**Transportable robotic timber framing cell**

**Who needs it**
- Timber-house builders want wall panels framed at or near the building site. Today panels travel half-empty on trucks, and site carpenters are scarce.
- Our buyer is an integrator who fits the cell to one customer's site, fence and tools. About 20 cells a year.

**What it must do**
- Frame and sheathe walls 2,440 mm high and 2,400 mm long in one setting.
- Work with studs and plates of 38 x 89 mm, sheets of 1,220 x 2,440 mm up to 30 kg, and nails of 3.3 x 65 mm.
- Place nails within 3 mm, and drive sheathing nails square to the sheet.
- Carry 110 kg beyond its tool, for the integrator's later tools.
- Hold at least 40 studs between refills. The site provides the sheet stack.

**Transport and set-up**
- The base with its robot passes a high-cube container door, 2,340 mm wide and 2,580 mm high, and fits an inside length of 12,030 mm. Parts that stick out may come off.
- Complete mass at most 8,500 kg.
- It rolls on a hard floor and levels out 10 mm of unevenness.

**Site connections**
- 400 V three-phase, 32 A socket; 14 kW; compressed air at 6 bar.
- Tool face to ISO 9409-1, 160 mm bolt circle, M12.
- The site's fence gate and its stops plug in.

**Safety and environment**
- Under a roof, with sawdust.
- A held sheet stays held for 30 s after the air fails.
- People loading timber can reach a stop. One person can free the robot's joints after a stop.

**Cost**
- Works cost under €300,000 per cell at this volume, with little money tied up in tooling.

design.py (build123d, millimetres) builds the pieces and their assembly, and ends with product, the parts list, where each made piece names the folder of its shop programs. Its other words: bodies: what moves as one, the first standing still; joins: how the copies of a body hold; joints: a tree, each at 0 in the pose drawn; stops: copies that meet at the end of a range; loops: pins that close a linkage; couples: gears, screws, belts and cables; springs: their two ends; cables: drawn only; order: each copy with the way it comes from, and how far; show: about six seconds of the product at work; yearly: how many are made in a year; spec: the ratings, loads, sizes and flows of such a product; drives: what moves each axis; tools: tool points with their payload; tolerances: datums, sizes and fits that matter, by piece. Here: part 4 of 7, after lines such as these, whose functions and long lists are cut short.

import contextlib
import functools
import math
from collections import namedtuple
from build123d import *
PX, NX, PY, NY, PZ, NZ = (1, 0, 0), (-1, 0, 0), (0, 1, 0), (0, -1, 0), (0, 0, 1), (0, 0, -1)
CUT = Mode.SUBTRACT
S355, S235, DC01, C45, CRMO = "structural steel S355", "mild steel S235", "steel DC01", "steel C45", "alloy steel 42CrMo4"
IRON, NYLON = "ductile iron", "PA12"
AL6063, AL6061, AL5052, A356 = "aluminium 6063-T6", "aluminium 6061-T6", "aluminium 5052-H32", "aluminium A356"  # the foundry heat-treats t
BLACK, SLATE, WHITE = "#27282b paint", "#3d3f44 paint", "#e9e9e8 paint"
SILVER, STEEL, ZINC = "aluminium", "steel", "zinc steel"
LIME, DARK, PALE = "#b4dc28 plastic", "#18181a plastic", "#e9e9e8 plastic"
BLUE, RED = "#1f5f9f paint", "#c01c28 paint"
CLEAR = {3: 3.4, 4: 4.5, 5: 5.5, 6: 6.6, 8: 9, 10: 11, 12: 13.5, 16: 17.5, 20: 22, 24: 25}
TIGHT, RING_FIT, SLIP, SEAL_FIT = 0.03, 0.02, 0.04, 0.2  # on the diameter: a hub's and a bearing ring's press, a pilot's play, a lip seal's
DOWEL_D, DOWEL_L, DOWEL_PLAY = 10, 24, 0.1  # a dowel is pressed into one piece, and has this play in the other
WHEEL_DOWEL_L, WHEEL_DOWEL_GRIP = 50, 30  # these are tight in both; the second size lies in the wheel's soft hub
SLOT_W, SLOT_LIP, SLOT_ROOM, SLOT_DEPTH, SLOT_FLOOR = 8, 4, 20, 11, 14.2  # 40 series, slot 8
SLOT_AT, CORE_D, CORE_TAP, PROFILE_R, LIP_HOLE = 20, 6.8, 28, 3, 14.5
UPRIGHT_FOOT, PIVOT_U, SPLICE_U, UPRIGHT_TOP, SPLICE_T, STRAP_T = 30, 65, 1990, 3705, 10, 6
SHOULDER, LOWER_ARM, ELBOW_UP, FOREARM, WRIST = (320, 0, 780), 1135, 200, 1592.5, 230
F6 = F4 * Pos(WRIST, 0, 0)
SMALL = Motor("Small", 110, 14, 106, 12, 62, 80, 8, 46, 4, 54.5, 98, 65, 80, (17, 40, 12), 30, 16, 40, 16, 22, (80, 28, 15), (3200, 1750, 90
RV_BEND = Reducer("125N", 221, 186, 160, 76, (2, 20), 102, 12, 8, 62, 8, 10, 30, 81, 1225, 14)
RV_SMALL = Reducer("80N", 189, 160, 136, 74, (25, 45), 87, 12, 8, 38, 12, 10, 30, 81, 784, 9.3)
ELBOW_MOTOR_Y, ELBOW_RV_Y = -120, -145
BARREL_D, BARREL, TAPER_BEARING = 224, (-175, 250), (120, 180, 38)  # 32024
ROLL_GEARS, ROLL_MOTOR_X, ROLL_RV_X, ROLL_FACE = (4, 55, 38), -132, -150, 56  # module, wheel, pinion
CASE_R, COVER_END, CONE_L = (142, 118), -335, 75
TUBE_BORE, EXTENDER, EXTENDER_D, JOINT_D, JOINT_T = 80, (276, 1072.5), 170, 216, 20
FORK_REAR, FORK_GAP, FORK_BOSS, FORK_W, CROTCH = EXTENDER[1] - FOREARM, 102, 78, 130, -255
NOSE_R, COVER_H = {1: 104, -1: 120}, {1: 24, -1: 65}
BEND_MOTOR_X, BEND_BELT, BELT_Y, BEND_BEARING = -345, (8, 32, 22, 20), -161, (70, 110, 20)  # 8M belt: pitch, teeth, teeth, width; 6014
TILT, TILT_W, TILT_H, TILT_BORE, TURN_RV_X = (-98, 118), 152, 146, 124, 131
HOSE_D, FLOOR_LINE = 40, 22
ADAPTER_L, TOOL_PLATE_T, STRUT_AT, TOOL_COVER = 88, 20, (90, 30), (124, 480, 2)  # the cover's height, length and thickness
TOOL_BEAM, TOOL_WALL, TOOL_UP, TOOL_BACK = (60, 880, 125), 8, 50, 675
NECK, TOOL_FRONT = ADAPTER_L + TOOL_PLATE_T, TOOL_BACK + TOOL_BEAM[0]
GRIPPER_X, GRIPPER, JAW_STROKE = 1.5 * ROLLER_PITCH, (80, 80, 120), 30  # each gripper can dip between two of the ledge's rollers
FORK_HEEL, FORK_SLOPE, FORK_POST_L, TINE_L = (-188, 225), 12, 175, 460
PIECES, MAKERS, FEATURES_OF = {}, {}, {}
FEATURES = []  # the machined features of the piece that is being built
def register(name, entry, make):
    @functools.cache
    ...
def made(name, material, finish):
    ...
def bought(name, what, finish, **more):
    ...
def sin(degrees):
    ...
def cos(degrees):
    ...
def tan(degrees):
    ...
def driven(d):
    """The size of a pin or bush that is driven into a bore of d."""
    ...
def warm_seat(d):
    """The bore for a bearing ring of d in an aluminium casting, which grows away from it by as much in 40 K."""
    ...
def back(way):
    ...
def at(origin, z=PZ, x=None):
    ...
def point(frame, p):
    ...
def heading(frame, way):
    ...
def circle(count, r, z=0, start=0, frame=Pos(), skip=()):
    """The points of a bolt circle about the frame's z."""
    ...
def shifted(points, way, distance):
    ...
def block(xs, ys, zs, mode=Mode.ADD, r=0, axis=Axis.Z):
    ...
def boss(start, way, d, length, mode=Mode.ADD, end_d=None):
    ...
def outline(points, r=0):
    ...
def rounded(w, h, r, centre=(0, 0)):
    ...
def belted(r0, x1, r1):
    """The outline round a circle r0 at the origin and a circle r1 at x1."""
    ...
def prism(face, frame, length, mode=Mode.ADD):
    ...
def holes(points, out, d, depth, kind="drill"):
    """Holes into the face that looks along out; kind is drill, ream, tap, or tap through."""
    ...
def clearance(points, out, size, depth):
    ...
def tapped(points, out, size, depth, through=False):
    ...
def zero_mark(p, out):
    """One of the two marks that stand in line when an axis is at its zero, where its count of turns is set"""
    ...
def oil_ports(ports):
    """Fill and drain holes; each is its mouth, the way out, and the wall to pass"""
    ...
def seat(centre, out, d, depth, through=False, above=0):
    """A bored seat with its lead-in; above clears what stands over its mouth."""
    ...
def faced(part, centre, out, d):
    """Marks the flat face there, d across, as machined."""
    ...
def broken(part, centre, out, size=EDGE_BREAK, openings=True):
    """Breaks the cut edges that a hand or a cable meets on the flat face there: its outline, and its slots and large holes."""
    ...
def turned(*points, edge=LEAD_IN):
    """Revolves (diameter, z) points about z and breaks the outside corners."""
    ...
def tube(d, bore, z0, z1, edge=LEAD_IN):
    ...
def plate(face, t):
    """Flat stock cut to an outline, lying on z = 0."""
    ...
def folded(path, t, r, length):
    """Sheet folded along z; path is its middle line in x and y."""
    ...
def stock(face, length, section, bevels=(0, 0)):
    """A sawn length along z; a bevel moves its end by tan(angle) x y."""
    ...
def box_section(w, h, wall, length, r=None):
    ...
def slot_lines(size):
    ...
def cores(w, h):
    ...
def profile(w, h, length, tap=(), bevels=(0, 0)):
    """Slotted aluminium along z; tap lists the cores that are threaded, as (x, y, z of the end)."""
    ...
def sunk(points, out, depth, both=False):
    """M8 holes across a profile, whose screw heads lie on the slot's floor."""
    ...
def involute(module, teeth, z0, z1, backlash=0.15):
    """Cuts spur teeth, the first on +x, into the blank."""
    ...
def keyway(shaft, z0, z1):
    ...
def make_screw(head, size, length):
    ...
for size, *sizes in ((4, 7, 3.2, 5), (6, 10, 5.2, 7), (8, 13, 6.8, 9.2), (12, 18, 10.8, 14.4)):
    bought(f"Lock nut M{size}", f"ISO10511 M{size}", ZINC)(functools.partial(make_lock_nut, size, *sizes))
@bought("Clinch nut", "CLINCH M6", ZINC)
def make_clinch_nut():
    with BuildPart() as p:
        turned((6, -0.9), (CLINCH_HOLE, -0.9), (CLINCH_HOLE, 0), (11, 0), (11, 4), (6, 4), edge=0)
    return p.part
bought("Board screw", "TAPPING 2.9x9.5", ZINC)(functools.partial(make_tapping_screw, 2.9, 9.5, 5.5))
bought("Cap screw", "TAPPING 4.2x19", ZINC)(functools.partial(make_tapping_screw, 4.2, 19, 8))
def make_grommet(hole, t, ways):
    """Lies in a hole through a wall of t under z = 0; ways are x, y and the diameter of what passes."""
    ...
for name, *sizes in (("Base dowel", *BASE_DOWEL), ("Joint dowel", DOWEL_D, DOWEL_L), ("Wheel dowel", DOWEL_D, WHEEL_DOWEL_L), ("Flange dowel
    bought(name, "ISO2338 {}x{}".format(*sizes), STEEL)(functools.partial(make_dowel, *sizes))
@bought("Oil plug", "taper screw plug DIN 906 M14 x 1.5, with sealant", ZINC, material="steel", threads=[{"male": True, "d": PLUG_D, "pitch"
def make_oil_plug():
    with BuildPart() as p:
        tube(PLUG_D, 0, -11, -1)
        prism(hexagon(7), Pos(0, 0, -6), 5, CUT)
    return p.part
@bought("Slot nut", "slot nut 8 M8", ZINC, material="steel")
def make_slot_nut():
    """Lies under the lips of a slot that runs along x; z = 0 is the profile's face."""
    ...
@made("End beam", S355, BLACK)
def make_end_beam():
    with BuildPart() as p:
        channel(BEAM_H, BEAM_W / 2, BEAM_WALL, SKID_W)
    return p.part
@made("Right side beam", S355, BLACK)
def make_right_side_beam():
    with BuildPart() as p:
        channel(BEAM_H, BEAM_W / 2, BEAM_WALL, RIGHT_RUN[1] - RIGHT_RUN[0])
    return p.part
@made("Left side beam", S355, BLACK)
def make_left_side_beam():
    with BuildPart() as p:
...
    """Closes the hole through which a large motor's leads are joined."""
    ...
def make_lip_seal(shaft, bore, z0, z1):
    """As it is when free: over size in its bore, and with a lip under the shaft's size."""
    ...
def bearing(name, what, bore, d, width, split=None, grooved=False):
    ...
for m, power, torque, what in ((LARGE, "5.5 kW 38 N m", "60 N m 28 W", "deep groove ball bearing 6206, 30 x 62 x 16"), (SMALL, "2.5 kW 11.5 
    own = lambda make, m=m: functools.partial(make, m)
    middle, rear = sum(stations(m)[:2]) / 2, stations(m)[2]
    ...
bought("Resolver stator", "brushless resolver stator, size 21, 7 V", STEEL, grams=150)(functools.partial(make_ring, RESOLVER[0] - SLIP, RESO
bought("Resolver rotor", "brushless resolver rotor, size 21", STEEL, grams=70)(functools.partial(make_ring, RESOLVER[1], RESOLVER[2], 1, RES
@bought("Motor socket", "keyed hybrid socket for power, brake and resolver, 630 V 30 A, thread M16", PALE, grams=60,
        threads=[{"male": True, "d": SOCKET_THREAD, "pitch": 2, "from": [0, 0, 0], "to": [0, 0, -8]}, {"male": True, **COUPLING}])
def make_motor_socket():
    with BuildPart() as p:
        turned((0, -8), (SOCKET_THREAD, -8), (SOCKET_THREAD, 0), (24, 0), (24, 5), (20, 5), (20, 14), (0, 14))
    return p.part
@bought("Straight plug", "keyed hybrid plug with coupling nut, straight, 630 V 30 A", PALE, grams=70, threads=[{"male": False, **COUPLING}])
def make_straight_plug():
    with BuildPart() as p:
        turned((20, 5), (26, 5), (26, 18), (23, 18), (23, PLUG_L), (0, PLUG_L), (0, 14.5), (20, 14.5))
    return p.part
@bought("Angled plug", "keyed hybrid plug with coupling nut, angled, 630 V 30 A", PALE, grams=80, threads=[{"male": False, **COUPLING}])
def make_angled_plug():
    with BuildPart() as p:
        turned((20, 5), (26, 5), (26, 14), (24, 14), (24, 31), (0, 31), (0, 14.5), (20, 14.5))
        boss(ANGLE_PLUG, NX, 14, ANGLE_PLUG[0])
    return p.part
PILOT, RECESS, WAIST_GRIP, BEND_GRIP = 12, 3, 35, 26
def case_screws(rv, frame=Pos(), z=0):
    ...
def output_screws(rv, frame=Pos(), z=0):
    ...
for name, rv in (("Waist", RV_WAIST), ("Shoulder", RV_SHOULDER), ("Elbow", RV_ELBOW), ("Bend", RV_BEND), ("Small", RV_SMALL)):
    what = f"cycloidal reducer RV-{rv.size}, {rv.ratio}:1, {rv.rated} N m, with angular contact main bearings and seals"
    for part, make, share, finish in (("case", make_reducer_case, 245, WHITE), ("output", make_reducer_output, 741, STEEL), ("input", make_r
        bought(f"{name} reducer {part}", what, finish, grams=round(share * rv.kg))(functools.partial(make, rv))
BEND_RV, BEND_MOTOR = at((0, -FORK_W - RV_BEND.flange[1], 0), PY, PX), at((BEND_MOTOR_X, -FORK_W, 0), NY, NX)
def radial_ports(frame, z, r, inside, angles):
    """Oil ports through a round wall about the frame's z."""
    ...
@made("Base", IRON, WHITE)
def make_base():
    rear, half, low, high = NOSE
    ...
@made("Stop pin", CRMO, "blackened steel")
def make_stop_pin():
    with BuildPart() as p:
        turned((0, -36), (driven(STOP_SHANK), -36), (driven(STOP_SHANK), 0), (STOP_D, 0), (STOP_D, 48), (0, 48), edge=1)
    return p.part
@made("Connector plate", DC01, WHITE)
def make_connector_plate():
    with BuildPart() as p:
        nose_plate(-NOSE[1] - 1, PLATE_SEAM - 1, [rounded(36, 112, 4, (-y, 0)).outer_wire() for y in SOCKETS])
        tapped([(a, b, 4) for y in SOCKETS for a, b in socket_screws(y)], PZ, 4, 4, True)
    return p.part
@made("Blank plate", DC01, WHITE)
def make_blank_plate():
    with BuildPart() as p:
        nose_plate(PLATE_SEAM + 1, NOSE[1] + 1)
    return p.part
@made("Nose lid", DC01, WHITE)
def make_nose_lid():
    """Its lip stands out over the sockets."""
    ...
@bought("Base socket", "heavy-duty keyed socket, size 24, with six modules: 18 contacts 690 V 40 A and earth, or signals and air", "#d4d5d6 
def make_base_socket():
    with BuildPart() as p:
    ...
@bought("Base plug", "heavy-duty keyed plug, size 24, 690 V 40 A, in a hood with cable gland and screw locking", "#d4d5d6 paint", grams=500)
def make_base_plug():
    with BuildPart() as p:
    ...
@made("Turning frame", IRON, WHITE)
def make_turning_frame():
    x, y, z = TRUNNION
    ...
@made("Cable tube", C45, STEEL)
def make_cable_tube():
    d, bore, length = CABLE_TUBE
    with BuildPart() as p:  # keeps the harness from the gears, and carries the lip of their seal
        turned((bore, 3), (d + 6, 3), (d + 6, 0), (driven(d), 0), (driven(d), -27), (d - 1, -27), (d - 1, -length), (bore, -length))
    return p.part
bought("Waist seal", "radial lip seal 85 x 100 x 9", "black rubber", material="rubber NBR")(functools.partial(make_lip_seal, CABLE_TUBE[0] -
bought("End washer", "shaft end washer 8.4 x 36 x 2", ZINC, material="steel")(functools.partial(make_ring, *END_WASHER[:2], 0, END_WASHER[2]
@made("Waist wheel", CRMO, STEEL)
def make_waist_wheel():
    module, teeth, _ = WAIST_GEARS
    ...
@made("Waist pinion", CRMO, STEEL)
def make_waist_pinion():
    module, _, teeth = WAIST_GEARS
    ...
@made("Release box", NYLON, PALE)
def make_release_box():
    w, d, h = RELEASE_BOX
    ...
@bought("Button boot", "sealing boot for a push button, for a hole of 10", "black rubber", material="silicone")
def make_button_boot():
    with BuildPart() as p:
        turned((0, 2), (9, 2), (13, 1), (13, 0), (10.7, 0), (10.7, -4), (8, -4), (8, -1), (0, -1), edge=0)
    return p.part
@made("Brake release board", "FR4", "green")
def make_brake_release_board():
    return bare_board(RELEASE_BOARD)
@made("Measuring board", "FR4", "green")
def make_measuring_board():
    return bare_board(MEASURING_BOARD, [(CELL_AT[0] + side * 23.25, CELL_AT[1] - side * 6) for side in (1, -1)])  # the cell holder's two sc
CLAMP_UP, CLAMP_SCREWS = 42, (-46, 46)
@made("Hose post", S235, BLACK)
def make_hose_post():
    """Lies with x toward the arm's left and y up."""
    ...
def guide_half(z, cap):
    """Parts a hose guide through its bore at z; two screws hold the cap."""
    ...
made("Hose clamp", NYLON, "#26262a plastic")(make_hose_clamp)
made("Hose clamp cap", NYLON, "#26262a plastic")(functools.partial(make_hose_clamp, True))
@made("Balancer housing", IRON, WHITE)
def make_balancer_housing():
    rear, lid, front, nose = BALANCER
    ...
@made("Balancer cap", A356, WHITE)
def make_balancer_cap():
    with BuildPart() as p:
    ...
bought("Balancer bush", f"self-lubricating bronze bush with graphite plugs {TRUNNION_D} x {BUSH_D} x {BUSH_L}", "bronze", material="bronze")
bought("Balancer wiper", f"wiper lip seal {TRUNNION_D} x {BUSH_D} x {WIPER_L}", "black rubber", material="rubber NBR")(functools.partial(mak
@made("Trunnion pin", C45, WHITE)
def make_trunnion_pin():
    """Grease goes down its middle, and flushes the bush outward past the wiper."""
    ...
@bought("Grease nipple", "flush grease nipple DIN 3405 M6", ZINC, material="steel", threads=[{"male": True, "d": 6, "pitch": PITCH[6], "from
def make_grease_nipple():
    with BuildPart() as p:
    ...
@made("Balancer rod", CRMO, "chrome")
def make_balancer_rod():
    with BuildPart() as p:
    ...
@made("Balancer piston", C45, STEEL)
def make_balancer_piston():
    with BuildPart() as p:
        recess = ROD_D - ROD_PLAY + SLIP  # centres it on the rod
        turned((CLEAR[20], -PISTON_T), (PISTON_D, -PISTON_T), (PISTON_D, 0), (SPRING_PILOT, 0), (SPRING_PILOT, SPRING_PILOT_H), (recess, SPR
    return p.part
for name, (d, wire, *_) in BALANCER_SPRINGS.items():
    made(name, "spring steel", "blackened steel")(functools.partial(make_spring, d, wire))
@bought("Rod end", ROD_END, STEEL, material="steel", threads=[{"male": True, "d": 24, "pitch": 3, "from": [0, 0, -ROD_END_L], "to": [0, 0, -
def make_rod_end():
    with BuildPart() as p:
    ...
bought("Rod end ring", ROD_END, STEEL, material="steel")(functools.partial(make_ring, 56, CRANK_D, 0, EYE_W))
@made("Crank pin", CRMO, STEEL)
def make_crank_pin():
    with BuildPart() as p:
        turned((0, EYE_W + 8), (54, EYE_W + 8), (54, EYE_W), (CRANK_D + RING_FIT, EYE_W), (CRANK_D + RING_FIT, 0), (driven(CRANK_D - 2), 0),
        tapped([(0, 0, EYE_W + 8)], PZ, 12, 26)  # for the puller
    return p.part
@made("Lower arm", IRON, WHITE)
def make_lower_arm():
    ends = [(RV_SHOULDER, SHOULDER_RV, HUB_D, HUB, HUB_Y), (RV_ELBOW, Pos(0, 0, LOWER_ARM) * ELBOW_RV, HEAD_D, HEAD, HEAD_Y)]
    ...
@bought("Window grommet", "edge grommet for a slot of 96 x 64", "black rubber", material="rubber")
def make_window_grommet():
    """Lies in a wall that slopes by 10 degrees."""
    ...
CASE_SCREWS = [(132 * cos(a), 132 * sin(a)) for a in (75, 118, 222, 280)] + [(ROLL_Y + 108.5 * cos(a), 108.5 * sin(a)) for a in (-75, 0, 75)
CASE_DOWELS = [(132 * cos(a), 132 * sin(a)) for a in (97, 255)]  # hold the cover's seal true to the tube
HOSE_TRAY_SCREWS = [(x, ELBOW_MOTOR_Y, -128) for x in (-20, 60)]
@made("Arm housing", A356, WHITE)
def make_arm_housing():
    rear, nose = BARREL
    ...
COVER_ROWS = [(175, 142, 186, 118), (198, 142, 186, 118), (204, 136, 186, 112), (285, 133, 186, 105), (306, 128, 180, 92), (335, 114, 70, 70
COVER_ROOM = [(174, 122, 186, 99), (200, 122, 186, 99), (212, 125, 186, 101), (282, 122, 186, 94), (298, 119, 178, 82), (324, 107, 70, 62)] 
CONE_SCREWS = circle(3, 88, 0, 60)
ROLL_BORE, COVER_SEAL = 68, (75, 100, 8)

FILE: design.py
@made("Gear cover", A356, WHITE)
def make_gear_cover():
    with BuildPart() as p:
        loft([Pos(0, 0, z) * belted(*row) for z, *row in COVER_ROWS], ruled=True)
        loft([Pos(0, 0, z) * belted(*row) for z, *row in COVER_ROOM], ruled=True, mode=CUT)
        boss((0, 0, -COVER_END - 13), PZ, COVER_SEAL[1] + 14, 6, end_d=COVER_SEAL[1] + 26)
        boss((0, 0, 300), PZ, COVER_SEAL[0] + 9, 40, CUT)
        seat((0, 0, -COVER_END), PZ, COVER_SEAL[1], COVER_SEAL[2])
        faced(p.part, (0, 0, -BARREL[0]), NZ, 700)
        tapped([(a, b, -BARREL[0]) for a, b in CASE_SCREWS], NZ, 6, 18)
        holes([(a, b, -BARREL[0]) for a, b in CASE_DOWELS], NZ, DOWEL_D + DOWEL_PLAY, DOWEL_L / 2 + 4, "ream")
        tapped(shifted(CONE_SCREWS, PZ, -COVER_END), PZ, 5, -COVER_END - COVER_ROOM[-1][0], True)
    return p.part


@made("Hose cone", NYLON, "#333438 plastic")
def make_hose_cone():
    with BuildPart() as p:
        turned((216, 0), (224, 0), (222, 10), (170, 44), (92, CONE_L), (66, CONE_L), (66, CONE_L - 4), (90, CONE_L - 4), (167, 40), (215, 8), edge=0)
        for q in CONE_SCREWS:
            boss(q, PZ, 18, 33)
        holes(shifted(CONE_SCREWS, PZ, CONE_L), PZ, 10, CONE_L - 8)
        clearance(shifted(CONE_SCREWS, PZ, 8), PZ, 5, 8)
        boss((0, 60, 22), PY, 26, 60, CUT)
    return p.part


JOINT_PILOT, WHEEL_PILOT, SHIM_T = 140, TUBE_BORE + 2, 1
WHEEL_HUB = -(ROLL_RV_X - RV_SMALL.length - BARREL[0])
WHEEL_WEB, SLEEVE_SEAT = 64, 44
JOINT_DOWEL = (96, 0)
# The roll pinion is two like halves. They are turned against each other until each bears on one flank of the wheel's teeth, and then clamped by their screws.
ROLL_THINNING, ROLL_PLAY = 0.2, 0.03  # off each tooth, and what is left of it in the mesh: 1 minute of arc at the forearm
ROLL_SET = math.degrees((2 * ROLL_THINNING - ROLL_PLAY) / (ROLL_GEARS[0] * ROLL_GEARS[2]))


def joint_screws(frame=Pos(), z=0):
    return circle(12, 96, z, 15, frame)


def wheel_screws(z):
    return circle(8, 50.5, z, 22.5)


def wheel_dowels(z):
    """They carry the roll torque from the wheel into the shaft"""
    return circle(4, 50.5, z)


RELIEF = (TAPER_BEARING[0] - 0.4, BARREL[0] + TAPER_BEARING[2] + 2, BARREL[1] - 16 - TAPER_BEARING[2])  # between the bearings' seats: diameter, from and to


@made("Tube shaft", CRMO, WHITE)
def make_tube_shaft():
    rear, nose = BARREL[0] + SHIM_T, BARREL[1]
    face, bore = EXTENDER[0], TAPER_BEARING[0] + RING_FIT
    with BuildPart() as p:
        turned((WHEEL_PILOT, rear), (bore, rear), (bore, nose - 14), (150, nose - 14), (150, nose + 2), (JOINT_D, nose + 2), (JOINT_D, face), (JOINT_PILOT - SLIP, face), (JOINT_PILOT - SLIP, face + 5),
               (TUBE_BORE, face + 5), (TUBE_BORE, rear + 6), (WHEEL_PILOT, rear + 6))
        tapped(joint_screws(z=face), PZ, 10, face - nose - 2, True)
        tapped(wheel_screws(rear), NZ, 10, 26)
        holes(wheel_dowels(rear), NZ, DOWEL_D, WHEEL_DOWEL_L - WHEEL_DOWEL_GRIP + 4, "ream")
        prism(Face(Wire.make_circle(bore / 2 + 1), [Wire.make_circle(RELIEF[0] / 2)]), Pos(0, 0, RELIEF[1]), RELIEF[2] - RELIEF[1], CUT)
        holes([(*JOINT_DOWEL, face)], PZ, DOWEL_D, face - nose - 2, "ream")
        zero_mark((0, JOINT_D / 2, nose + 12), PY)
    return p.part


@made("Bearing shim", "stainless steel 304", "stainless steel")
def make_bearing_shim():
    """Its thickness, picked at assembly, sets the preload that the roll wheel draws onto the tube's bearings."""
    with BuildPart() as p:
        screws = [Pos(q) * Wire.make_circle(CLEAR[10] / 2) for q in wheel_screws(0) + wheel_dowels(0)]
        plate(Face(Wire.make_circle(TAPER_BEARING[0] / 2 - 0.5), [Wire.make_circle(WHEEL_PILOT / 2 + 0.3), *screws]), SHIM_T)
    return p.part


bearing("Tube bearing", "tapered roller bearing 32024, 120 x 180 x 38", *TAPER_BEARING, 152)
bought("Tube seal", "radial lip seal 150 x 180 x 12", "black rubber", material="rubber NBR")(functools.partial(make_lip_seal, 150, TAPER_BEARING[1], 0, 12))


@made("Roll wheel", CRMO, STEEL)
def make_roll_wheel():
    module, teeth, _ = ROLL_GEARS
    d, top = module * (teeth + 2), WHEEL_HUB + ROLL_FACE
    with BuildPart() as p:
        turned((ROLL_BORE, -5), (WHEEL_PILOT - SLIP, -5), (WHEEL_PILOT - SLIP, 0), (140, 0), (140, WHEEL_HUB), (d, WHEEL_HUB), (d, top), (180, top), (180, WHEEL_WEB),
               (COVER_SEAL[0], WHEEL_WEB), (COVER_SEAL[0], SLEEVE_SEAT), (ROLL_BORE, SLEEVE_SEAT))
        involute(module, teeth, WHEEL_HUB, top, ROLL_THINNING)
        clearance(wheel_screws(WHEEL_WEB), PZ, 10, WHEEL_WEB)
        clearance(wheel_dowels(WHEEL_WEB), PZ, DOWEL_D, WHEEL_WEB - WHEEL_DOWEL_GRIP)
        holes(wheel_dowels(0), NZ, DOWEL_D, WHEEL_DOWEL_GRIP + 3, "ream")
    return p.part


@made("Roll sleeve", C45, STEEL)
def make_roll_sleeve():
    """Leads the hose and the wrist's leads through the gear case, and carries the lip of its seal."""
    with BuildPart() as p:
        tube(driven(COVER_SEAL[0]), ROLL_BORE, SLEEVE_SEAT, BARREL[0] - COVER_END + 2, 1)
    return p.part


bought("Cover seal", "radial lip seal {} x {} x {}".format(*COVER_SEAL), "black rubber", material="rubber NBR")(functools.partial(make_lip_seal, *COVER_SEAL[:2], -COVER_SEAL[2], 0))


@made("Roll pinion", CRMO, STEEL)
def make_roll_pinion():
    module, _, teeth = ROLL_GEARS
    d, top, pilot = module * (teeth + 2), ROLL_FACE / 2, RV_SMALL.bore
    with BuildPart() as p:
        turned((0, -5), (pilot - SLIP, -5), (pilot - SLIP, 0), (d, 0), (d, top), (pilot, top), (pilot, top - 6), (0, top - 6))
        involute(module, teeth, 0, top, ROLL_THINNING)
        clearance(output_screws(RV_SMALL, z=top), PZ, RV_SMALL.out, top)
    return p.part


HOSE_EXIT, SADDLE_AT, SADDLE_PAD, SADDLE_UP = 385, 950, 100, CLAMP_UP + 12


@made("Arm extender", IRON, WHITE)
def make_arm_extender():
    """Lies along z, with x toward the arm's left."""
    a, b = EXTENDER
    with BuildPart() as p:
        turned((JOINT_PILOT - 6, a), (JOINT_D, a), (JOINT_D, a + JOINT_T), (EXTENDER_D + 4, a + JOINT_T), (EXTENDER_D - 4, a + 60), (EXTENDER_D - 4, b - 200), (EXTENDER_D + 4, b - JOINT_T), (JOINT_D, b - JOINT_T), (JOINT_D, b),
               (JOINT_PILOT - 6, b), (JOINT_PILOT - 6, b - JOINT_T), (EXTENDER_D - 24, b - 60), (EXTENDER_D - 24, a + 60), (JOINT_PILOT - 6, a + JOINT_T), edge=0)
        prism(rounded(124, 36, 16), at((75, 0, SADDLE_AT), PX, PZ), SADDLE_PAD - 75)
        prism(rounded(130, 56, 27), at((40, 0, HOSE_EXIT), PX, PZ), 70, CUT)
        for z, out in ((a, NZ), (b, PZ)):
            faced(p.part, (0, 0, z), out, 300)
            seat((0, 0, z), out, JOINT_PILOT, 6)
            clearance(joint_screws(z=z), out, 10, JOINT_T)
            holes([(*JOINT_DOWEL, z)], out, DOWEL_D + DOWEL_PLAY * (out == NZ), JOINT_T, "ream")
        tapped([(SADDLE_PAD, 0, SADDLE_AT + s) for s in CLAMP_SCREWS], PX, 6, 18)
    return p.part


def make_hose_saddle(cap=False):
    """The hose runs along x."""
    with BuildPart() as p:
        block((-56, 56), (-20, 20), (0, 6), r=8)
        prism(outline([(-88, -36), (-74, -36), (-30, 0), (30, 0), (74, -36), (88, -36), (80, 40), (36, 98), (-36, 98), (-80, 40)], 6), at((-24, 0, 0), PX, PY), 48)
        boss((-32, 0, SADDLE_UP), PX, 84, 64)
        guide_half(SADDLE_UP, cap)
    return p.part


made("Hose saddle", NYLON, "#333438 plastic")(make_hose_saddle)
made("Hose saddle cap", NYLON, "#333438 plastic")(functools.partial(make_hose_saddle, True))

TRAY_GUIDES = (80, -25)  # for the hose, and for the motors' leads
HOSE_TRAY = (-50, 90, 150, -205)  # from and to along x, outer flange, floor
ELBOW_LEADS = [(r * cos(a + 90 * n), r * sin(a + 90 * n), d) for d, r, a in ((10, 8.5, 45), (6, 15, 0)) for n in range(4)]  # across, up and diameter in their bundle
INSERT_L = 64
bought("Lead insert", f"split cable grommet with strain relief, for a clamp of {HOSE_D + 4}, with {len(ELBOW_LEADS)} ways", "black rubber", material="rubber")(functools.partial(make_grommet, HOSE_D + 4, INSERT_L, ELBOW_LEADS))


@made("Hose tray", "stainless steel 304", "stainless steel")
def make_hose_tray():
    x0, x1, y, z = HOSE_TRAY
    with BuildPart() as p:
        folded([(ELBOW_MOTOR_Y + 4, -112), (ELBOW_MOTOR_Y + 4, z - 2), (y, z - 2), (y, -95)], 4, 5, x1 - x0)
        clearance([(ELBOW_MOTOR_Y + 2, c, a - x0) for a, _, c in HOSE_TRAY_SCREWS], NX, 8, 4)
        clearance([(across, z, (x1 - x0) / 2 + s) for across in TRAY_GUIDES for s in CLAMP_SCREWS], PY, 6, 4)
    return p.part


# ================================================================ wrist: the origin is its centre
@made("Centring ring", C45, STEEL)
def make_centring_ring():
    with BuildPart() as p:
        tube(JOINT_PILOT - SLIP, JOINT_PILOT - 14, -5.5, 5.5)
    return p.part


FORK_ROWS = [(FORK_REAR + 26, 198, 198, 96), (-462, 226, 190, 70), (-420, 250, 186, 40), (-330, 252, 190, 32), (CROTCH, 252, 196, 32)]  # place, width, height, radius
COVER_SCREWS = {1: [(82 * cos(a), 82 * sin(a)) for a in (-50, 50)] + [(x, side * z) for x, z in ((-70, 80), (-220, 72)) for side in (1, -1)] + [(BEND_MOTOR_X - 66, 0)],
                -1: [(x, side * z) for x, z in ((-112, 86), (-255, 78)) for side in (1, -1)]}
COVER_CLAMP_X, BEND_PLATE_T, BEND_PLATE_D = -135, 8, 164
HEAD_SEAT_D, HEAD_SEAT = 14, 1.5  # spot faces under the covers' screws, through the cast skin


def bend_plate_screws(frame=Pos(), z=0):
    return circle(4, 73, z, 0, frame)


def cheek(side, y):
    """The plane of a cheek, with x toward the elbow."""
    return at((0, side * y, 0), (0, side, 0), NX)


@made("Wrist fork", A356, WHITE)
def make_wrist_fork():
    along = lambda x: at((x, 0, 0), PX, PY)
    with BuildPart() as p:
        loft([along(x) * rounded(w, h, r) for x, w, h, r in FORK_ROWS])
        boss((FORK_REAR, 0, 0), PX, JOINT_D, 28)
        for side in (1, -1):
            arm = Solid.extrude(cheek(side, FORK_GAP) * belted(NOSE_R[side], -BEND_MOTOR_X, 94), (0, side * (FORK_W - FORK_GAP), 0))
            add(arm.fillet(8, arm.faces().sort_by(Axis.Y)[side < 0 and -1 or 0].edges()))
        boss((0, FORK_BOSS, 0), PY, 140, FORK_GAP - FORK_BOSS + 2, end_d=170)
        boss((0, -FORK_BOSS, 0), NY, 212, FORK_GAP - FORK_BOSS + 9, end_d=228)
        loft([along(x) * rounded(w, h, r) for x, w, h, r in ((FORK_REAR, 134, 134, 66), (FORK_REAR + 50, 134, 134, 66), (-404, 204, 160, 30), (CROTCH - 14, 204, 168, 20))], ruled=True, mode=CUT)
        prism(rounded(SMALL.frame + 5, SMALL.frame + 5, 10), BEND_MOTOR * Pos(0, 0, -40), 40, CUT)
        boss((BEND_MOTOR_X + 33, 90, 0), PY, 76, 50, CUT)  # fingers reach the bend motor's plug through it
        boss((0, -FORK_W, 0), PY, RV_BEND.spigot - 4, FORK_W - FORK_BOSS, CUT)
        for side in (1, -1):
            faced(p.part, (0, side * FORK_W, 0), (0, side, 0), 900)
            broken(p.part, (0, side * FORK_W, 0), (0, side, 0), 1, False)
            tapped([(x, side * FORK_W, z) for x, z in COVER_SCREWS[side]], (0, side, 0), 6, 20)
        seat((0, -FORK_W, 0), NY, RV_BEND.spigot, PILOT)
        seat((0, FORK_W, 0), PY, warm_seat(BEND_BEARING[1]), FORK_W - FORK_BOSS, True)
        tapped(case_screws(RV_BEND, BEND_RV, RV_BEND.flange[1]), NY, RV_BEND.bolt, 22)
        tapped(bend_plate_screws(BEND_MOTOR), NY, 6, 18)
        faced(p.part, (FORK_REAR, 0, 0), NX, 300)
        broken(p.part, (FORK_REAR, 0, 0), NX, 1, False)
        seat((FORK_REAR, 0, 0), NX, JOINT_PILOT, 6)
        tapped(joint_screws(along(FORK_REAR)), NX, 10, 22)
        holes([(FORK_REAR, *JOINT_DOWEL)], NX, DOWEL_D + DOWEL_PLAY, DOWEL_L / 2 + 4, "ream")
        zero_mark((0, FORK_BOSS + 8, 75.8), PZ)
    return p.part


def wrist_cover(side, r0, r1):
    """Lies on z = 0, with x toward the elbow."""
    h, wall, floor, far = COVER_H[side], 5, 6 if side > 0 else 5, -BEND_MOTOR_X
    pillars = [(-x, z, 0) for x, z in COVER_SCREWS[side]]
    with BuildPart() as p:
        extrude(belted(r0, far, r1), amount=h)
        fillet(p.edges().group_by(Axis.Z)[-1], 8 if side > 0 else 14)
        room = Solid.extrude(belted(r0 - wall, far, r1 - wall), (0, 0, h - floor))
        add(room.fillet(3 if side > 0 else 9, room.edges().group_by(Axis.Z)[-1]), mode=CUT)
        for q in pillars:
            boss(q, PZ, 20, h - 3)
        faced(p.part, (0, 0, 0), NZ, 900)
        broken(p.part, (0, 0, 0), NZ, openings=False)
        holes(shifted(pillars, PZ, h), PZ, HEAD_SEAT_D, HEAD_SEAT, "head seat")
        clearance(shifted(pillars, PZ, h - HEAD_SEAT), PZ, 6, h - HEAD_SEAT)
        if side > 0:
            tapped([(s - COVER_CLAMP_X, 0, h) for s in CLAMP_SCREWS], PZ, 6, floor, True)
    return p.part


@made("Cable cover", A356, WHITE)
def make_cable_cover():
    return wrist_cover(1, NOSE_R[1] - 4, 84)


@made("Belt cover", A356, WHITE)
def make_belt_cover():
    return wrist_cover(-1, NOSE_R[-1], 94)


@made("Bend motor plate", AL5052, SILVER)
def make_bend_motor_plate():
    with BuildPart() as p:  # the slots tension the belt
        slots = [rounded(CLEAR[6] + 5, CLEAR[6], 3.2, q[:2]).outer_wire() for q in bend_plate_screws()]
        plate(Face(Wire.make_circle(BEND_PLATE_D / 2), [Wire.make_circle(SMALL.spigot / 2 + 0.1), *slots]), BEND_PLATE_T)
        tapped(motor_screws(SMALL), NZ, SMALL.bolt, BEND_PLATE_T, True)
    return p.part


def pulley_d(teeth):
    return BEND_BELT[0] * teeth / math.pi - 1.4


def make_pulley(teeth, bore, start, side):
    """Its teeth lie between z = 0 and the belt's width. The two pulleys have their flanges on opposite sides, so the belt is guided on both edges."""
    d, width = pulley_d(teeth), BEND_BELT[3]
    with BuildPart() as p:
        tube(d - 14, bore, start, width, 0)
        tube(d, bore, -1, width + 1, 0)
        holes(circle(teeth, d / 2 - 0.8, width + 1), PZ, 5, width + 2)
        tube(d + 8, bore, *(width / 2 + side * (width / 2 + z) for z in (0.5, 2)), 0)
        keyway(round(bore), min(start, -2), width + 2)
    return p.part


bought("Reducer pulley", "toothed pulley HTD 8M, 32 teeth, 20 wide, inner flange, bore 20 with keyway", SILVER, material="aluminium")(functools.partial(make_pulley, BEND_BELT[1], 20, -2, -1))
bought("Motor pulley", "toothed pulley HTD 8M, 22 teeth, 20 wide, outer flange, bore 16 with keyway", STEEL, material="steel")(functools.partial(make_pulley, BEND_BELT[2], SMALL.shaft - TIGHT, -15, 1))


@bought("Bend belt", "toothed belt HTD 8M, 8 mm pitch, 904 x 20", "black rubber", material="rubber")
def make_bend_belt():
    large, small = pulley_d(BEND_BELT[1]) / 2, pulley_d(BEND_BELT[2]) / 2
    with BuildPart() as p:
        extrude(Face(belted(large + 2.6, -BEND_MOTOR_X, small + 2.6).outer_wire(), [belted(large, -BEND_MOTOR_X, small).outer_wire()]), amount=BEND_BELT[3], dir=PZ)
    return p.part


STUB_SCREWS, TILT_CAP_SCREWS = circle(4, 47, 0, 45), [(y, z) for y in (-62, 62) for z in (-59, 59)]
PLATE_DOWELS = [(side * 66.5, side * 30) for side in (1, -1)]  # centre the last axis, and take its torque
TILTED = at((0, 0, 0), PX, PY)  # z runs forward along the last axis


def plate_screws(z):
    """The reducer's four screws that go on through the motor plate into the tilt housing."""
    return case_screws(RV_SMALL, z=z)[1::3]


@made("Tilt housing", AL6061, WHITE)
def make_tilt_housing():
    """Lies along z, with x toward the arm's left."""
    rear, front = TILT
    half = TILT_W / 2
    with BuildPart() as p:
        prism(rounded(TILT_W, TILT_H, 10), Pos(0, 0, rear), front - rear)
        FEATURES.append({"kind": "bar", "section": {"type": "rect", "w": TILT_W, "h": TILT_H, "r": 10}})
        holes([(58, 0, rear)], NZ, 20, -rear, "drill first")  # the cable's way to the stub axle
        boss((0, 0, rear), PZ, TILT_BORE, front - rear, CUT)
        prism(pocket := rounded(SMALL.frame + 4, SMALL.frame + 4, 10.5), Pos(0, 0, front - 26), 26, CUT)
        FEATURES.append({"kind": "pocket", "face": pocket, "depth": 26})
        seat((half, 0, 0), PX, 50, 22, True)
        seat((-half, 0, 0), NX, RV_BEND.carrier + SLIP, 2)
        tapped([(half, a, b) for a, b, _ in STUB_SCREWS], PX, 8, 18)
        tapped([(2 - half, a, b) for a, b, _ in output_screws(RV_BEND)], NX, RV_BEND.out, 22)
        tapped(plate_screws(front), PZ, 8, 30)
        holes([(x, y, front) for x, y in PLATE_DOWELS], PZ, DOWEL_D, DOWEL_L / 2 + 4, "ream")
        zero_mark((half - 15, TILT_H / 2, 0), PY)
        tapped([(a, b, rear) for a, b in TILT_CAP_SCREWS], NZ, 5, 16)
    return p.part


@made("Tilt cap", NYLON, PALE)
def make_tilt_cap():
    rows = [(0, 0, 10), (6, 0, 10), (7, 6, 48), (24, 16, 50), (36, 50, 44)]
    with BuildPart() as p:
        loft([Pos(0, 0, z) * rounded(TILT_W - inset, TILT_H - inset, r) for z, inset, r in rows[2:]], ruled=True)
        extrude(rounded(TILT_W, TILT_H, 10), amount=7)
        loft([Pos(0, 0, z) * rounded(TILT_W - inset, TILT_H - inset, r) for z, inset, r in ((0, 12, 45), (7, 12, 45), (22, 22, 47), (33, 54, 42))], ruled=True, mode=CUT)
        holes([(a, b, 40) for a, b in TILT_CAP_SCREWS], PZ, 9.5, 33)
        clearance([(a, b, 7) for a, b in TILT_CAP_SCREWS], PZ, 5, 7)
    return p.part


STUB_FLANGE = 12


@made("Stub axle", C45, STEEL)
def make_stub_axle():
    top = FORK_W - TILT_W / 2
    journal, width = BEND_BEARING[0] + RING_FIT, BEND_BEARING[2]
    with BuildPart() as p:
        turned((40, -4), (50 - SLIP, -4), (50 - SLIP, 0), (108, 0), (108, STUB_FLANGE), (79, STUB_FLANGE), (79, top - width), (journal, top - width), (journal, top), (40, top))
        clearance(shifted(STUB_SCREWS, PZ, STUB_FLANGE), PZ, 8, STUB_FLANGE)
    return p.part


bearing("Bend bearing", "sealed ball bearing 6014, 70 x 110 x 20", *BEND_BEARING)
TOOL_FLANGE_D = 196
TURN_PORTS = radial_ports(Pos(), 20, TOOL_FLANGE_D / 2, RV_SMALL.spigot / 2, (60, 240))


@made("Turn motor plate", AL6061, WHITE)
def make_turn_motor_plate():
    floor, top = TURN_RV_X - TILT[1] - 1, TURN_RV_X - TILT[1] + RV_SMALL.flange[0]
    with BuildPart() as p:
        turned((SMALL.spigot, 0), (TOOL_FLANGE_D, 0), (TOOL_FLANGE_D, top), (RV_SMALL.spigot, top), (RV_SMALL.spigot, floor), (SMALL.spigot, floor))
        clearance(plate_screws(top), PZ, 8, top)
        tapped([q for q in case_screws(RV_SMALL, z=top) if q not in plate_screws(top)], PZ, 8, 22)
        tapped(motor_screws(SMALL), NZ, SMALL.bolt, floor, True)
        holes([(x, y, 0) for x, y in PLATE_DOWELS], NZ, DOWEL_D, floor, "ream")
        oil_ports(TURN_PORTS)
        zero_mark((0, TOOL_FLANGE_D / 2, top - 8), PY)
    return p.part


@bought("Flange seal", "axial lip seal 148 x 196 x 17, stretched onto 152", "black rubber", material="rubber NBR")
def make_flange_seal():
    d, lip = TOOL_FLANGE_D, RV_SMALL.length - RECESS + 1  # the flange presses the lip back by 1
    with BuildPart() as p:
        turned((148, 55), (d, 55), (d, 66), (d - 3, lip), (d - 6, lip), (d - 10, 66), (148, 66), edge=0)
    return p.part


def flange_screws(z, skip=(0,)):
    return circle(12, 80, z, 90, skip=skip)


@made("Tool flange", C45, WHITE)
def make_tool_flange():
    """ISO 9409-1-160-11-M12; z = 0 is its face."""
    rear = TURN_RV_X + RV_SMALL.length - WRIST
    with BuildPart() as p:
        turned((0, rear), (RV_SMALL.carrier + SLIP, rear), (RV_SMALL.carrier + SLIP, rear - RECESS), (TOOL_FLANGE_D, rear - RECESS), (TOOL_FLANGE_D, 0), (100, 0), (100, -8), (94, -8), (94, rear + 8), (0, rear + 8))
        clearance(output_screws(RV_SMALL, z=rear + 8), PZ, RV_SMALL.out, 8)
        tapped(flange_screws(0), PZ, 12, RECESS - rear, True)
        holes([(0, 80, 0)], PZ, 12, 16, "ream")
        zero_mark((0, TOOL_FLANGE_D / 2, rear + 4), PY)
    return p.part


# ================================================================ tool: z runs forward from the flange, x along the beam, y up
# Two struts in a cover carry the beam well ahead of the wrist. Timber and sheets are taken on its upper side, and nails are driven past its far end, so the wrist stays beside the work, near the wall.
TOOL = F6 * TILTED
HEAD_FRAME = TOOL * Pos(0, TOOL_UP, 0)  # y = 0 is the beam's middle
PLATE_BOLTS, PLATE_PINS = square((0, 0), 60) + [(0, -45), (0, 45)], [(-45, 0), (45, 0)]
STRUT_L = TOOL_BACK - NECK
STRUT_SCREWS = [(side * STRUT_AT[0] + x, STRUT_AT[1] + y) for side in (1, -1) for x, y in cores(80, 80)]
CHEEK_SCREWS, COVER_FIXINGS = [(STRUT_AT[1] + y, z) for y in slot_lines(80) for z in (235, 315)], (60, TOOL_COVER[1] - 60)
VACUUM_AT, VACUUM_SIZE, FOAM_T, BRACKET_T = (275, 635), (340, 135, 43), 12, 10
VACUUM_SCREWS, VACUUM_PORT = [(x, y) for x in (-105, 105) for y in (-31, 31)], 59
BRACKET_SCREWS = [(x, 75) for x in (-120, 45, 120)] + [(-45, 75)]
# The nailer lies aslant on the beam's back, with its nose past the far end and just under the foam, so the beam's other end stays clear of the arm's own body.
# It toe-nails the studs to their plates from the wall's open face, and nails the sheathing, all with nails of 3.3 x 65
NAILER_SLANT = 45
NOSE_AT = at((-600, 112, TOOL_BACK), NZ, (-cos(NAILER_SLANT), sin(NAILER_SLANT), 0))
NAILER_UP, NAILER_SCREWS, NAILER_PORT = 52, [(x, y) for x in (-215, -275) for y in (52, 84)], (-245, 68, 0)
VALVE_X, SERVICE_SCREWS, PORT_D, HOSE_SOCKET_AT = -170, (-48, 48), 14, (72, 86)
GRIPPER_UP, GRIPPER_FOOT, GRIPPER_SCREWS = 22, 10, (-58, 58)
CAP_SCREW_IN = 10
ADAPTER_PILOT = 100 - 0.12  # in the flange's recess, with room for the dowel's place to stray


@made("Tool adapter", AL6061, SILVER)
def make_tool_adapter():
    with BuildPart() as p:
        turned((0, -6), (ADAPTER_PILOT, -6), (ADAPTER_PILOT, 0), (TOOL_FLANGE_D, 0), (TOOL_FLANGE_D, 16), (120, 16), (120, ADAPTER_L), (0, ADAPTER_L), edge=1)
        clearance(flange_screws(16, range(0, 12, 2)), PZ, 12, 16)
        holes([(0, 80, 0)], NZ, 12, 16, "ream")
        tapped([(x, y, ADAPTER_L) for x, y in PLATE_BOLTS], PZ, 10, 30)
        holes([(x, y, ADAPTER_L) for x, y in PLATE_PINS], PZ, DOWEL_D, DOWEL_L / 2 + 4, "ream")
    return p.part

@made("Tool plate", AL6061, SILVER)
def make_tool_plate():
    half, low, t = STRUT_AT[0] + 40 + TOOL_COVER[2], STRUT_AT[1] - 40 - TOOL_COVER[2], TOOL_PLATE_T
    side = [(40, -64), (70, low), (half, low), (half, low + TOOL_COVER[0])]
    with BuildPart() as p:
        plate(outline(side + [(-x, y) for x, y in side[::-1]], 4), t)
        clearance([(*q, t) for q in PLATE_BOLTS], PZ, 10, t)
        clearance([(*q, t) for q in STRUT_SCREWS], PZ, 8, t)
        holes([(*q, 0) for q in PLATE_PINS], NZ, DOWEL_D + DOWEL_PLAY, t, "ream")
        holes([(*HOSE_SOCKET_AT, t)], PZ, 22, t)
        tapped([(HOSE_SOCKET_AT[0] + x, HOSE_SOCKET_AT[1], 0) for x in SERVICE_SCREWS], NZ, 6, t, True)
    return p.part


@made("Tool strut", AL6063, SILVER)
def make_tool_strut():
    with BuildPart() as p:
        profile(80, 80, STRUT_L, [(x, y, z) for x, y in cores(80, 80) for z in (0, STRUT_L)])
        sunk([(40, y - STRUT_AT[1], z - NECK) for y, z in CHEEK_SCREWS], PX, 80)
    return p.part


@made("Tool cover", AL5052, "#dfe0e1 paint")
def make_tool_cover():
    """One of two like halves; x = 0 and y = 0 is the middle of its strut."""
    height, length, t = TOOL_COVER
    x, low, high = 40 + t / 2, -40 - t / 2, height - 40 - 1.5 * t
    with BuildPart() as p:
        folded([(1 - STRUT_AT[0], high), (x + 1, high), (x + 1, low), (-38, low)], t, 2, length)
        clearance([(-SLOT_AT, low - t / 2, z) for z in COVER_FIXINGS], NY, 8, t)
    return p.part


@made("Tool beam", AL6063, "#dfe0e1 paint")
def make_tool_beam():
    """Runs along z; +x is its back and y is up."""
    depth, length, height = TOOL_BEAM
    rear = lambda points: [(depth / 2, y, length / 2 + x) for x, y in points]
    front = lambda points: [(-depth / 2, y, length / 2 + x) for x, y in points]
    top = lambda points: [(TOOL_BACK + depth / 2 - VACUUM_AT[1] - z, height / 2, length / 2 + side * VACUUM_AT[0] + x) for side in (1, -1) for x, z in points]
    struts = [(x, y - TOOL_UP) for x, y in STRUT_SCREWS]
    with BuildPart() as p:
        box_section(depth, height, TOOL_WALL, length, TOOL_WALL + 1)
        clearance(rear(struts), PX, 8, TOOL_WALL)
        holes(front(struts), NX, LIP_HOLE, TOOL_WALL)
        clearance(front([(side * (length / 2 - CAP_SCREW_IN), 0) for side in (1, -1)]), NX, 4, TOOL_WALL)
        holes(rear([(165 + 36 * k, y) for k in range(6) for y in (-42, 0, 42)]), PX, 9, TOOL_WALL)
        holes(rear([(HOSE_SOCKET_AT[0], HOSE_SOCKET_AT[1] - TOOL_UP), (VALVE_X, 0), (0, 0)]), PX, 22, TOOL_WALL)
        holes(top([(0, VACUUM_PORT)]), PY, PORT_D, TOOL_WALL)
        holes(rear([point(NOSE_AT, NAILER_PORT)[:2]]), PX, PORT_D, TOOL_WALL)
        holes(front([(0, 0), (GRIPPER_X, GRIPPER_UP), (-GRIPPER_X, GRIPPER_UP)]), NX, PORT_D, TOOL_WALL)
        tapped(rear([(x, y) for x in (VALVE_X, 0) for y in SERVICE_SCREWS]), PX, 6, TOOL_WALL, True)
        tapped(top(BRACKET_SCREWS), PY, 6, TOOL_WALL, True)
        tapped(rear([point(NOSE_AT, q)[:2] for q in NAILER_SCREWS]), PX, 6, TOOL_WALL, True)
        tapped(front([(side * GRIPPER_X + x, GRIPPER_UP) for side in (1, -1) for x in GRIPPER_SCREWS]), NX, 8, TOOL_WALL, True)
        tapped(front([(0, y) for y in SERVICE_SCREWS]), NX, 6, TOOL_WALL, True)
    return p.part


@made("Tool end cap", NYLON, "#1f5f9f plastic")
def make_tool_end_cap():
    depth, _, height = TOOL_BEAM
    w, h, spigot = depth - 2 * TOOL_WALL - 0.6, height - 2 * TOOL_WALL - 0.6, CAP_SCREW_IN + 8
    with BuildPart() as p:
        extrude(rounded(depth, height, TOOL_WALL + 1), amount=14)
        chamfer(p.edges().group_by(Axis.Z)[-1], 3)
        prism(rounded(w, h, 3), Pos(0, 0, -spigot), spigot)
        prism(rounded(w - 8, h - 8, 3), Pos(0, 0, -spigot), spigot + 10, CUT)
        block((w / 2 - 15, w / 2 + 0.3), (-7, 7), (-spigot, 11))
        boss((w / 2 + 0.3, 0, -CAP_SCREW_IN), NX, 3.3, 16, CUT)
    return p.part


TINES = at((0, *FORK_HEEL), (0, -cos(FORK_SLOPE), -sin(FORK_SLOPE)), (0, -sin(FORK_SLOPE), cos(FORK_SLOPE)))  # x runs along the tines, and z down the post
POST_BOLTS, TINE_T = [(x, -z) for x in slot_lines(80) for z in (45, 125)], 15


@made("Fork post", AL6063, SILVER)
def make_fork_post():
    """Its foot is z = 0, and y runs across the tool."""
    with BuildPart() as p:
        profile(80, 80, FORK_POST_L, [(x, y, 0) for x, y in cores(80, 80)])
        clearance([(x, 40, -z) for x, z in POST_BOLTS], PY, 8, 80)
    return p.part


@made("Fork cheek", AL5052, SILVER)
def make_fork_cheek():
    """Hangs the post from a strut; x runs forward from the flange, and y up."""
    on_post = lambda places: [point(TINES, (x, 0, z))[:0:-1] for x, z in places]
    top = STRUT_AT[1] + 38
    with BuildPart() as p:
        plate(outline([*on_post([(-46, -150), (-42, -4), (42, -4), (64, -150)]), (335, top), (215, top)], 5), SPLICE_T)
        clearance([(*q, SPLICE_T) for q in on_post(POST_BOLTS)], PZ, 8, SPLICE_T)
        tapped([(z, y, SPLICE_T) for y, z in CHEEK_SCREWS], PZ, 8, SPLICE_T, True)
    return p.part


@made("Fork tines", AL6061, SILVER)
def make_fork_tines():
    half = [(-48, 74), (TINE_L, 74), (TINE_L, 42), (75, 42)]
    with BuildPart() as p:
        plate(outline(half + [(x, -y) for x, y in half[::-1]], 12), TINE_T)
        clearance([(x, y, TINE_T) for x, y in cores(80, 80)], PZ, 8, TINE_T)
    return p.part


@made("Vacuum bracket", AL5052, SILVER)
def make_vacuum_bracket():
    """Lies on the beam, about the middle of its gripper; y runs forward."""
    front = TOOL_FRONT - VACUUM_AT[1]
    with BuildPart() as p:
        plate(outline([(-138, -45), (138, -45), (138, front), (-138, front)], 6), BRACKET_T)
        holes([(0, VACUUM_PORT, BRACKET_T)], PZ, PORT_D, BRACKET_T)
        clearance([(*q, BRACKET_T) for q in BRACKET_SCREWS], PZ, 6, BRACKET_T)
        tapped([(*q, BRACKET_T) for q in VACUUM_SCREWS], PZ, 6, BRACKET_T, True)
    return p.part


VACUUM = "area vacuum gripper {} x {} with check valves and self-adhesive sealing foam, 600 N on a board".format(*VACUUM_SIZE)
VACUUM_END = 12


@bought("Vacuum gripper head", VACUUM, BLUE, grams=150)
def make_vacuum_gripper_head():
    """One of the two end covers."""
    length, width, h = VACUUM_SIZE
    with BuildPart() as p:
        block((length / 2 - VACUUM_END, length / 2), (-width / 2, width / 2), (0, h), r=4, axis=Axis.X)
    return p.part


@bought("Vacuum gripper body", VACUUM, RED, grams=1700)
def make_vacuum_gripper_body():
    """Lies on z = 0."""
    length, width, h = VACUUM_SIZE
    ends = (VACUUM_END - length / 2, length / 2 - VACUUM_END)
    with BuildPart() as p:
        block(ends, (-width / 2, width / 2), (0, h))
        for side in (1, -1):
            block(ends, (side * (width / 2 - 3), side * width), (h - 11, h - 6), CUT)
        clearance([(x, y, h) for x, y in VACUUM_SCREWS], PZ, 6, h)
    return p.part


@bought("Vacuum gripper foam", VACUUM, "black rubber", material="foam", grams=100)
def make_vacuum_gripper_foam():
    """The highest face of the tool. It takes a sheet at its middle, long side along the beam, and so keeps it ahead of the flange."""
    length, width, h = VACUUM_SIZE
    with BuildPart() as p:
        block((4 - length / 2, length / 2 - 4), (2 - width / 2, width / 2 - 2), (h, h + FOAM_T), r=6)
        holes([(x, y, h + FOAM_T) for x, y in VACUUM_SCREWS], PZ, 12, FOAM_T)
        holes([(30 * k, y, h + FOAM_T) for k in range(-5, 6) for y in (-48, -16, 16, 48)], PZ, 18, FOAM_T)
    return p.part


@bought("Nailer", "pneumatic coil nailer for robots, 360 long, nails 50 to 90, 6 bar, with remote firing and nose contact switch", "#b9babc paint", grams=4700)
def make_nailer():
    """Stands on z = 0 and fires along +x, with its nose at x = 0. Its drum holds a coil of 225 nails, which lie along the nose and are fed across into it."""
    z = NAILER_UP
    with BuildPart() as p:
        boss((0, 0, z), NX, 12, 40, end_d=26)
        boss((-40, 0, z), NX, 30, 100)
        boss((-140, 0, z), NX, 50, 20, end_d=80)
        boss((-160, 0, z), NX, 80, 160)
        boss((-320, 0, z), NX, 84, 40, end_d=70)
        boss((-40, -25, z + 88), NX, 130, 100)
        block((-136, -44), (-12, 4), (z, z + 45))
        block((-290, -200), (-22, 96), (0, 10), r=6)
        block((-290, -200), (-14, 30), (0, z))
        clearance([(*q, 10) for q in NAILER_SCREWS], PZ, 6, 10)
    return p.part


def service_unit(w, h, depth, nose=0):
    with BuildPart() as p:
        block((-w / 2, w / 2), (-h / 2, h / 2), (0, 7), r=4)
        block((-w / 2, w / 2), (-38, 38), (0, depth), r=4)
        if nose:
            boss((0, 0, depth), PZ, nose, 22)
        clearance([(0, y, 7) for y in SERVICE_SCREWS], PZ, 6, 7)
    return p.part


bought("Valve block", "valve block with four solenoid valves, check valves and pressure switch, 24 V 8 W", "#8e8f92 paint", grams=700)(functools.partial(service_unit, 60, 120, 16))
bought("Ejector", "vacuum ejector, normally open, with air-saving vacuum switch and check valve, 6 bar, 24 V 3 W", BLUE, grams=500)(functools.partial(service_unit, 60, 120, 40))
bought("Camera", "3D camera, 24 V 6 W", DARK, grams=600)(functools.partial(service_unit, 60, 120, 40, 44))
bought("Hose socket", "keyed multi-coupling for two air lines, 24 V and network", DARK, grams=500)(functools.partial(service_unit, 52, 116, 14, 48))


GRIPPER_UNIT = "pneumatic gripper cylinder, bore 63, stroke 30, 6 bar, with proximity switches"
JAW_SCREWS, JAW_T, JAW_H, JAW_GAP = (-18, 18), 8, 55, 56
JAW_TIP, JAW_BEVEL = 1.5, 18  # the wedge parts the outermost stud from the pack; its tip stays 10 under the foam


@bought("Gripper body", GRIPPER_UNIT, SILVER, grams=2400)
def make_gripper_body():
    """Its jaws stand on z = depth, and its foot looks toward +y."""
    depth, width, height = GRIPPER
    way, foot = (JAW_GAP / 2 - JAW_STROKE, JAW_GAP / 2 + 30), height / 2 + GRIPPER_FOOT
    with BuildPart() as p:
        block((-width / 2, width / 2), (-height / 2, height / 2), (0, depth), r=4)
        block((-70, 70), (height / 2 - 1, foot), (depth / 2 - 25, depth / 2 + 25), r=4, axis=Axis.Y)
        block((-28, 28), way, (depth - 24, depth), CUT)
        block((-34, 34), way, (depth - 24, depth - 12), CUT)
        clearance([(x, foot, depth / 2) for x in GRIPPER_SCREWS], PY, 8, GRIPPER_FOOT + 1)
        tapped([(x, -JAW_GAP / 2 - 20, depth) for x in JAW_SCREWS], PZ, 8, 18)
    return p.part


@bought("Gripper slide", GRIPPER_UNIT, STEEL, grams=400)
def make_gripper_slide():
    depth = GRIPPER[0]
    with BuildPart() as p:
        block((-27.95, 27.95), (JAW_GAP / 2, JAW_GAP / 2 + 30), (depth - 23.95, depth + 0.5))
        block((-33.95, 33.95), (JAW_GAP / 2, JAW_GAP / 2 + 30), (depth - 23.95, depth - 12.05))
        tapped([(x, JAW_GAP / 2 + 20, depth + 0.5) for x in JAW_SCREWS], PZ, 8, 18)
    return p.part


@made("Gripper jaw", S355, "blackened steel")
def make_gripper_jaw():
    with BuildPart() as p:
        stock(outline([(0, 0), (32, 0), (32, JAW_T), (JAW_T, JAW_T), (JAW_T, JAW_H), (0, JAW_H)]), 80, {"type": "angle", "w": 32, "h": JAW_H, "wall": JAW_T})
        prism(outline([(JAW_TIP, JAW_H), (JAW_T, JAW_H - (JAW_T - JAW_TIP) / tan(JAW_BEVEL)), (JAW_T, JAW_H)]), Pos(), 80, CUT)
        clearance([(20, 0, 40 + x) for x in JAW_SCREWS], NY, 8, JAW_T)
    return p.part


# ================================================================ putting it together
PLACES, TOLERANCES, BODIES, JOINS, JOINTS, COUPLES, DRIVES, LOOPS, SPRINGS, STOPS = {}, {}, {"cell": []}, [], [], [], [], [], [], []
STEPS = [[]]  # the order of assembly, and the groups that are being built aside


def place(name, where, body="cell"):
    PLACES.setdefault(name, []).append(where)
    copy = f"{name}-{len(PLACES[name])}"
    BODIES.setdefault(body, []).append(copy)
    return copy


def step(copies, frame, way, travel):
    STEPS[-1].append({"put": copies, "from": heading(frame, way), "travel": travel})
    return copies


def onward(frame, *moves):
    """The last step's way out goes on by these straight moves."""
    last = STEPS[-1][-1]
    last["path"] = [tuple(Vector(last.pop("from")) * last.pop("travel")), *(heading(frame, move) for move in moves)]


def put(name, frame, places, way, travel, body="cell"):
    """Copies of one piece, which come to their places from way; both are given in the frame."""
    return step([place(name, frame * p, body) for p in places], frame, way, travel)


def one(name, frame, where, way, travel, body="cell"):
    return put(name, frame, [where], way, travel, body)[0]

def screws(size, length, frame, points, out, body="cell", head="ISO4762", deep=0, aside=None, lock=None):
    """Screws whose heads bear at the points, deep under the surface; aside is a frame towards whose z axis they come in one by one.
    Those that move, and the large ones that carry the arm and the skid, go in with thread lock. Cap screws on the arm are of class 12.9."""
    lock = body != "cell" or size >= 12 if lock is None else lock
    name = f"{ {'ISO4762': 'Screw', 'ISO7380': 'Button screw', 'ISO4017': 'Bolt'}[head]} M{size}x{length}" + ", thread lock" * lock
    if name not in PIECES:
        register(name, {"bought": f"{head} M{size}x{length}", "finish": ZINC}, functools.partial(make_screw, head, size, length))
    for batch in [[p] for p in points] if aside else [points]:
        put(name, frame, [at(p, out) for p in batch], out, length + deep + 5, body)
        if aside:
            x, y, _ = point(aside.inverse() * frame, batch[0])
            onward(aside, tuple(Vector(x, y).normalized() * 180))


def through_bolts(size, length, grip, frame, points, out, body="cell", head="ISO4762"):
    """Screws with a lock nut behind what they clamp."""
    screws(size, length, frame, points, out, body, head, lock=False)
    put(f"Lock nut M{size}", frame, [at(p, back(out)) for p in shifted(points, out, -grip)], back(out), length - grip + 5, body)


def clinch_nuts(sheet, frame, points, out):
    join("press", sheet, *put("Clinch nut", frame, [at(p, out) for p in points], out, 10))


def earth_point(frame, p):
    """A lug under a screw of its own, on the frame's face z = 0."""
    one("Earth lug", frame, Pos(p), PZ, 10)
    screws(6, 10, frame, [(*p, 1)], PZ)


def sunk_screws(length, frame, points, out, body="cell", head="ISO4762"):
    screws(8, length, frame, shifted(points, out, -SLOT_DEPTH), out, body, head, SLOT_DEPTH)


def slot_nuts(frame, points, out, along, travel):
    return put("Slot nut", frame, [at(p, out, along) for p in points], along, travel)
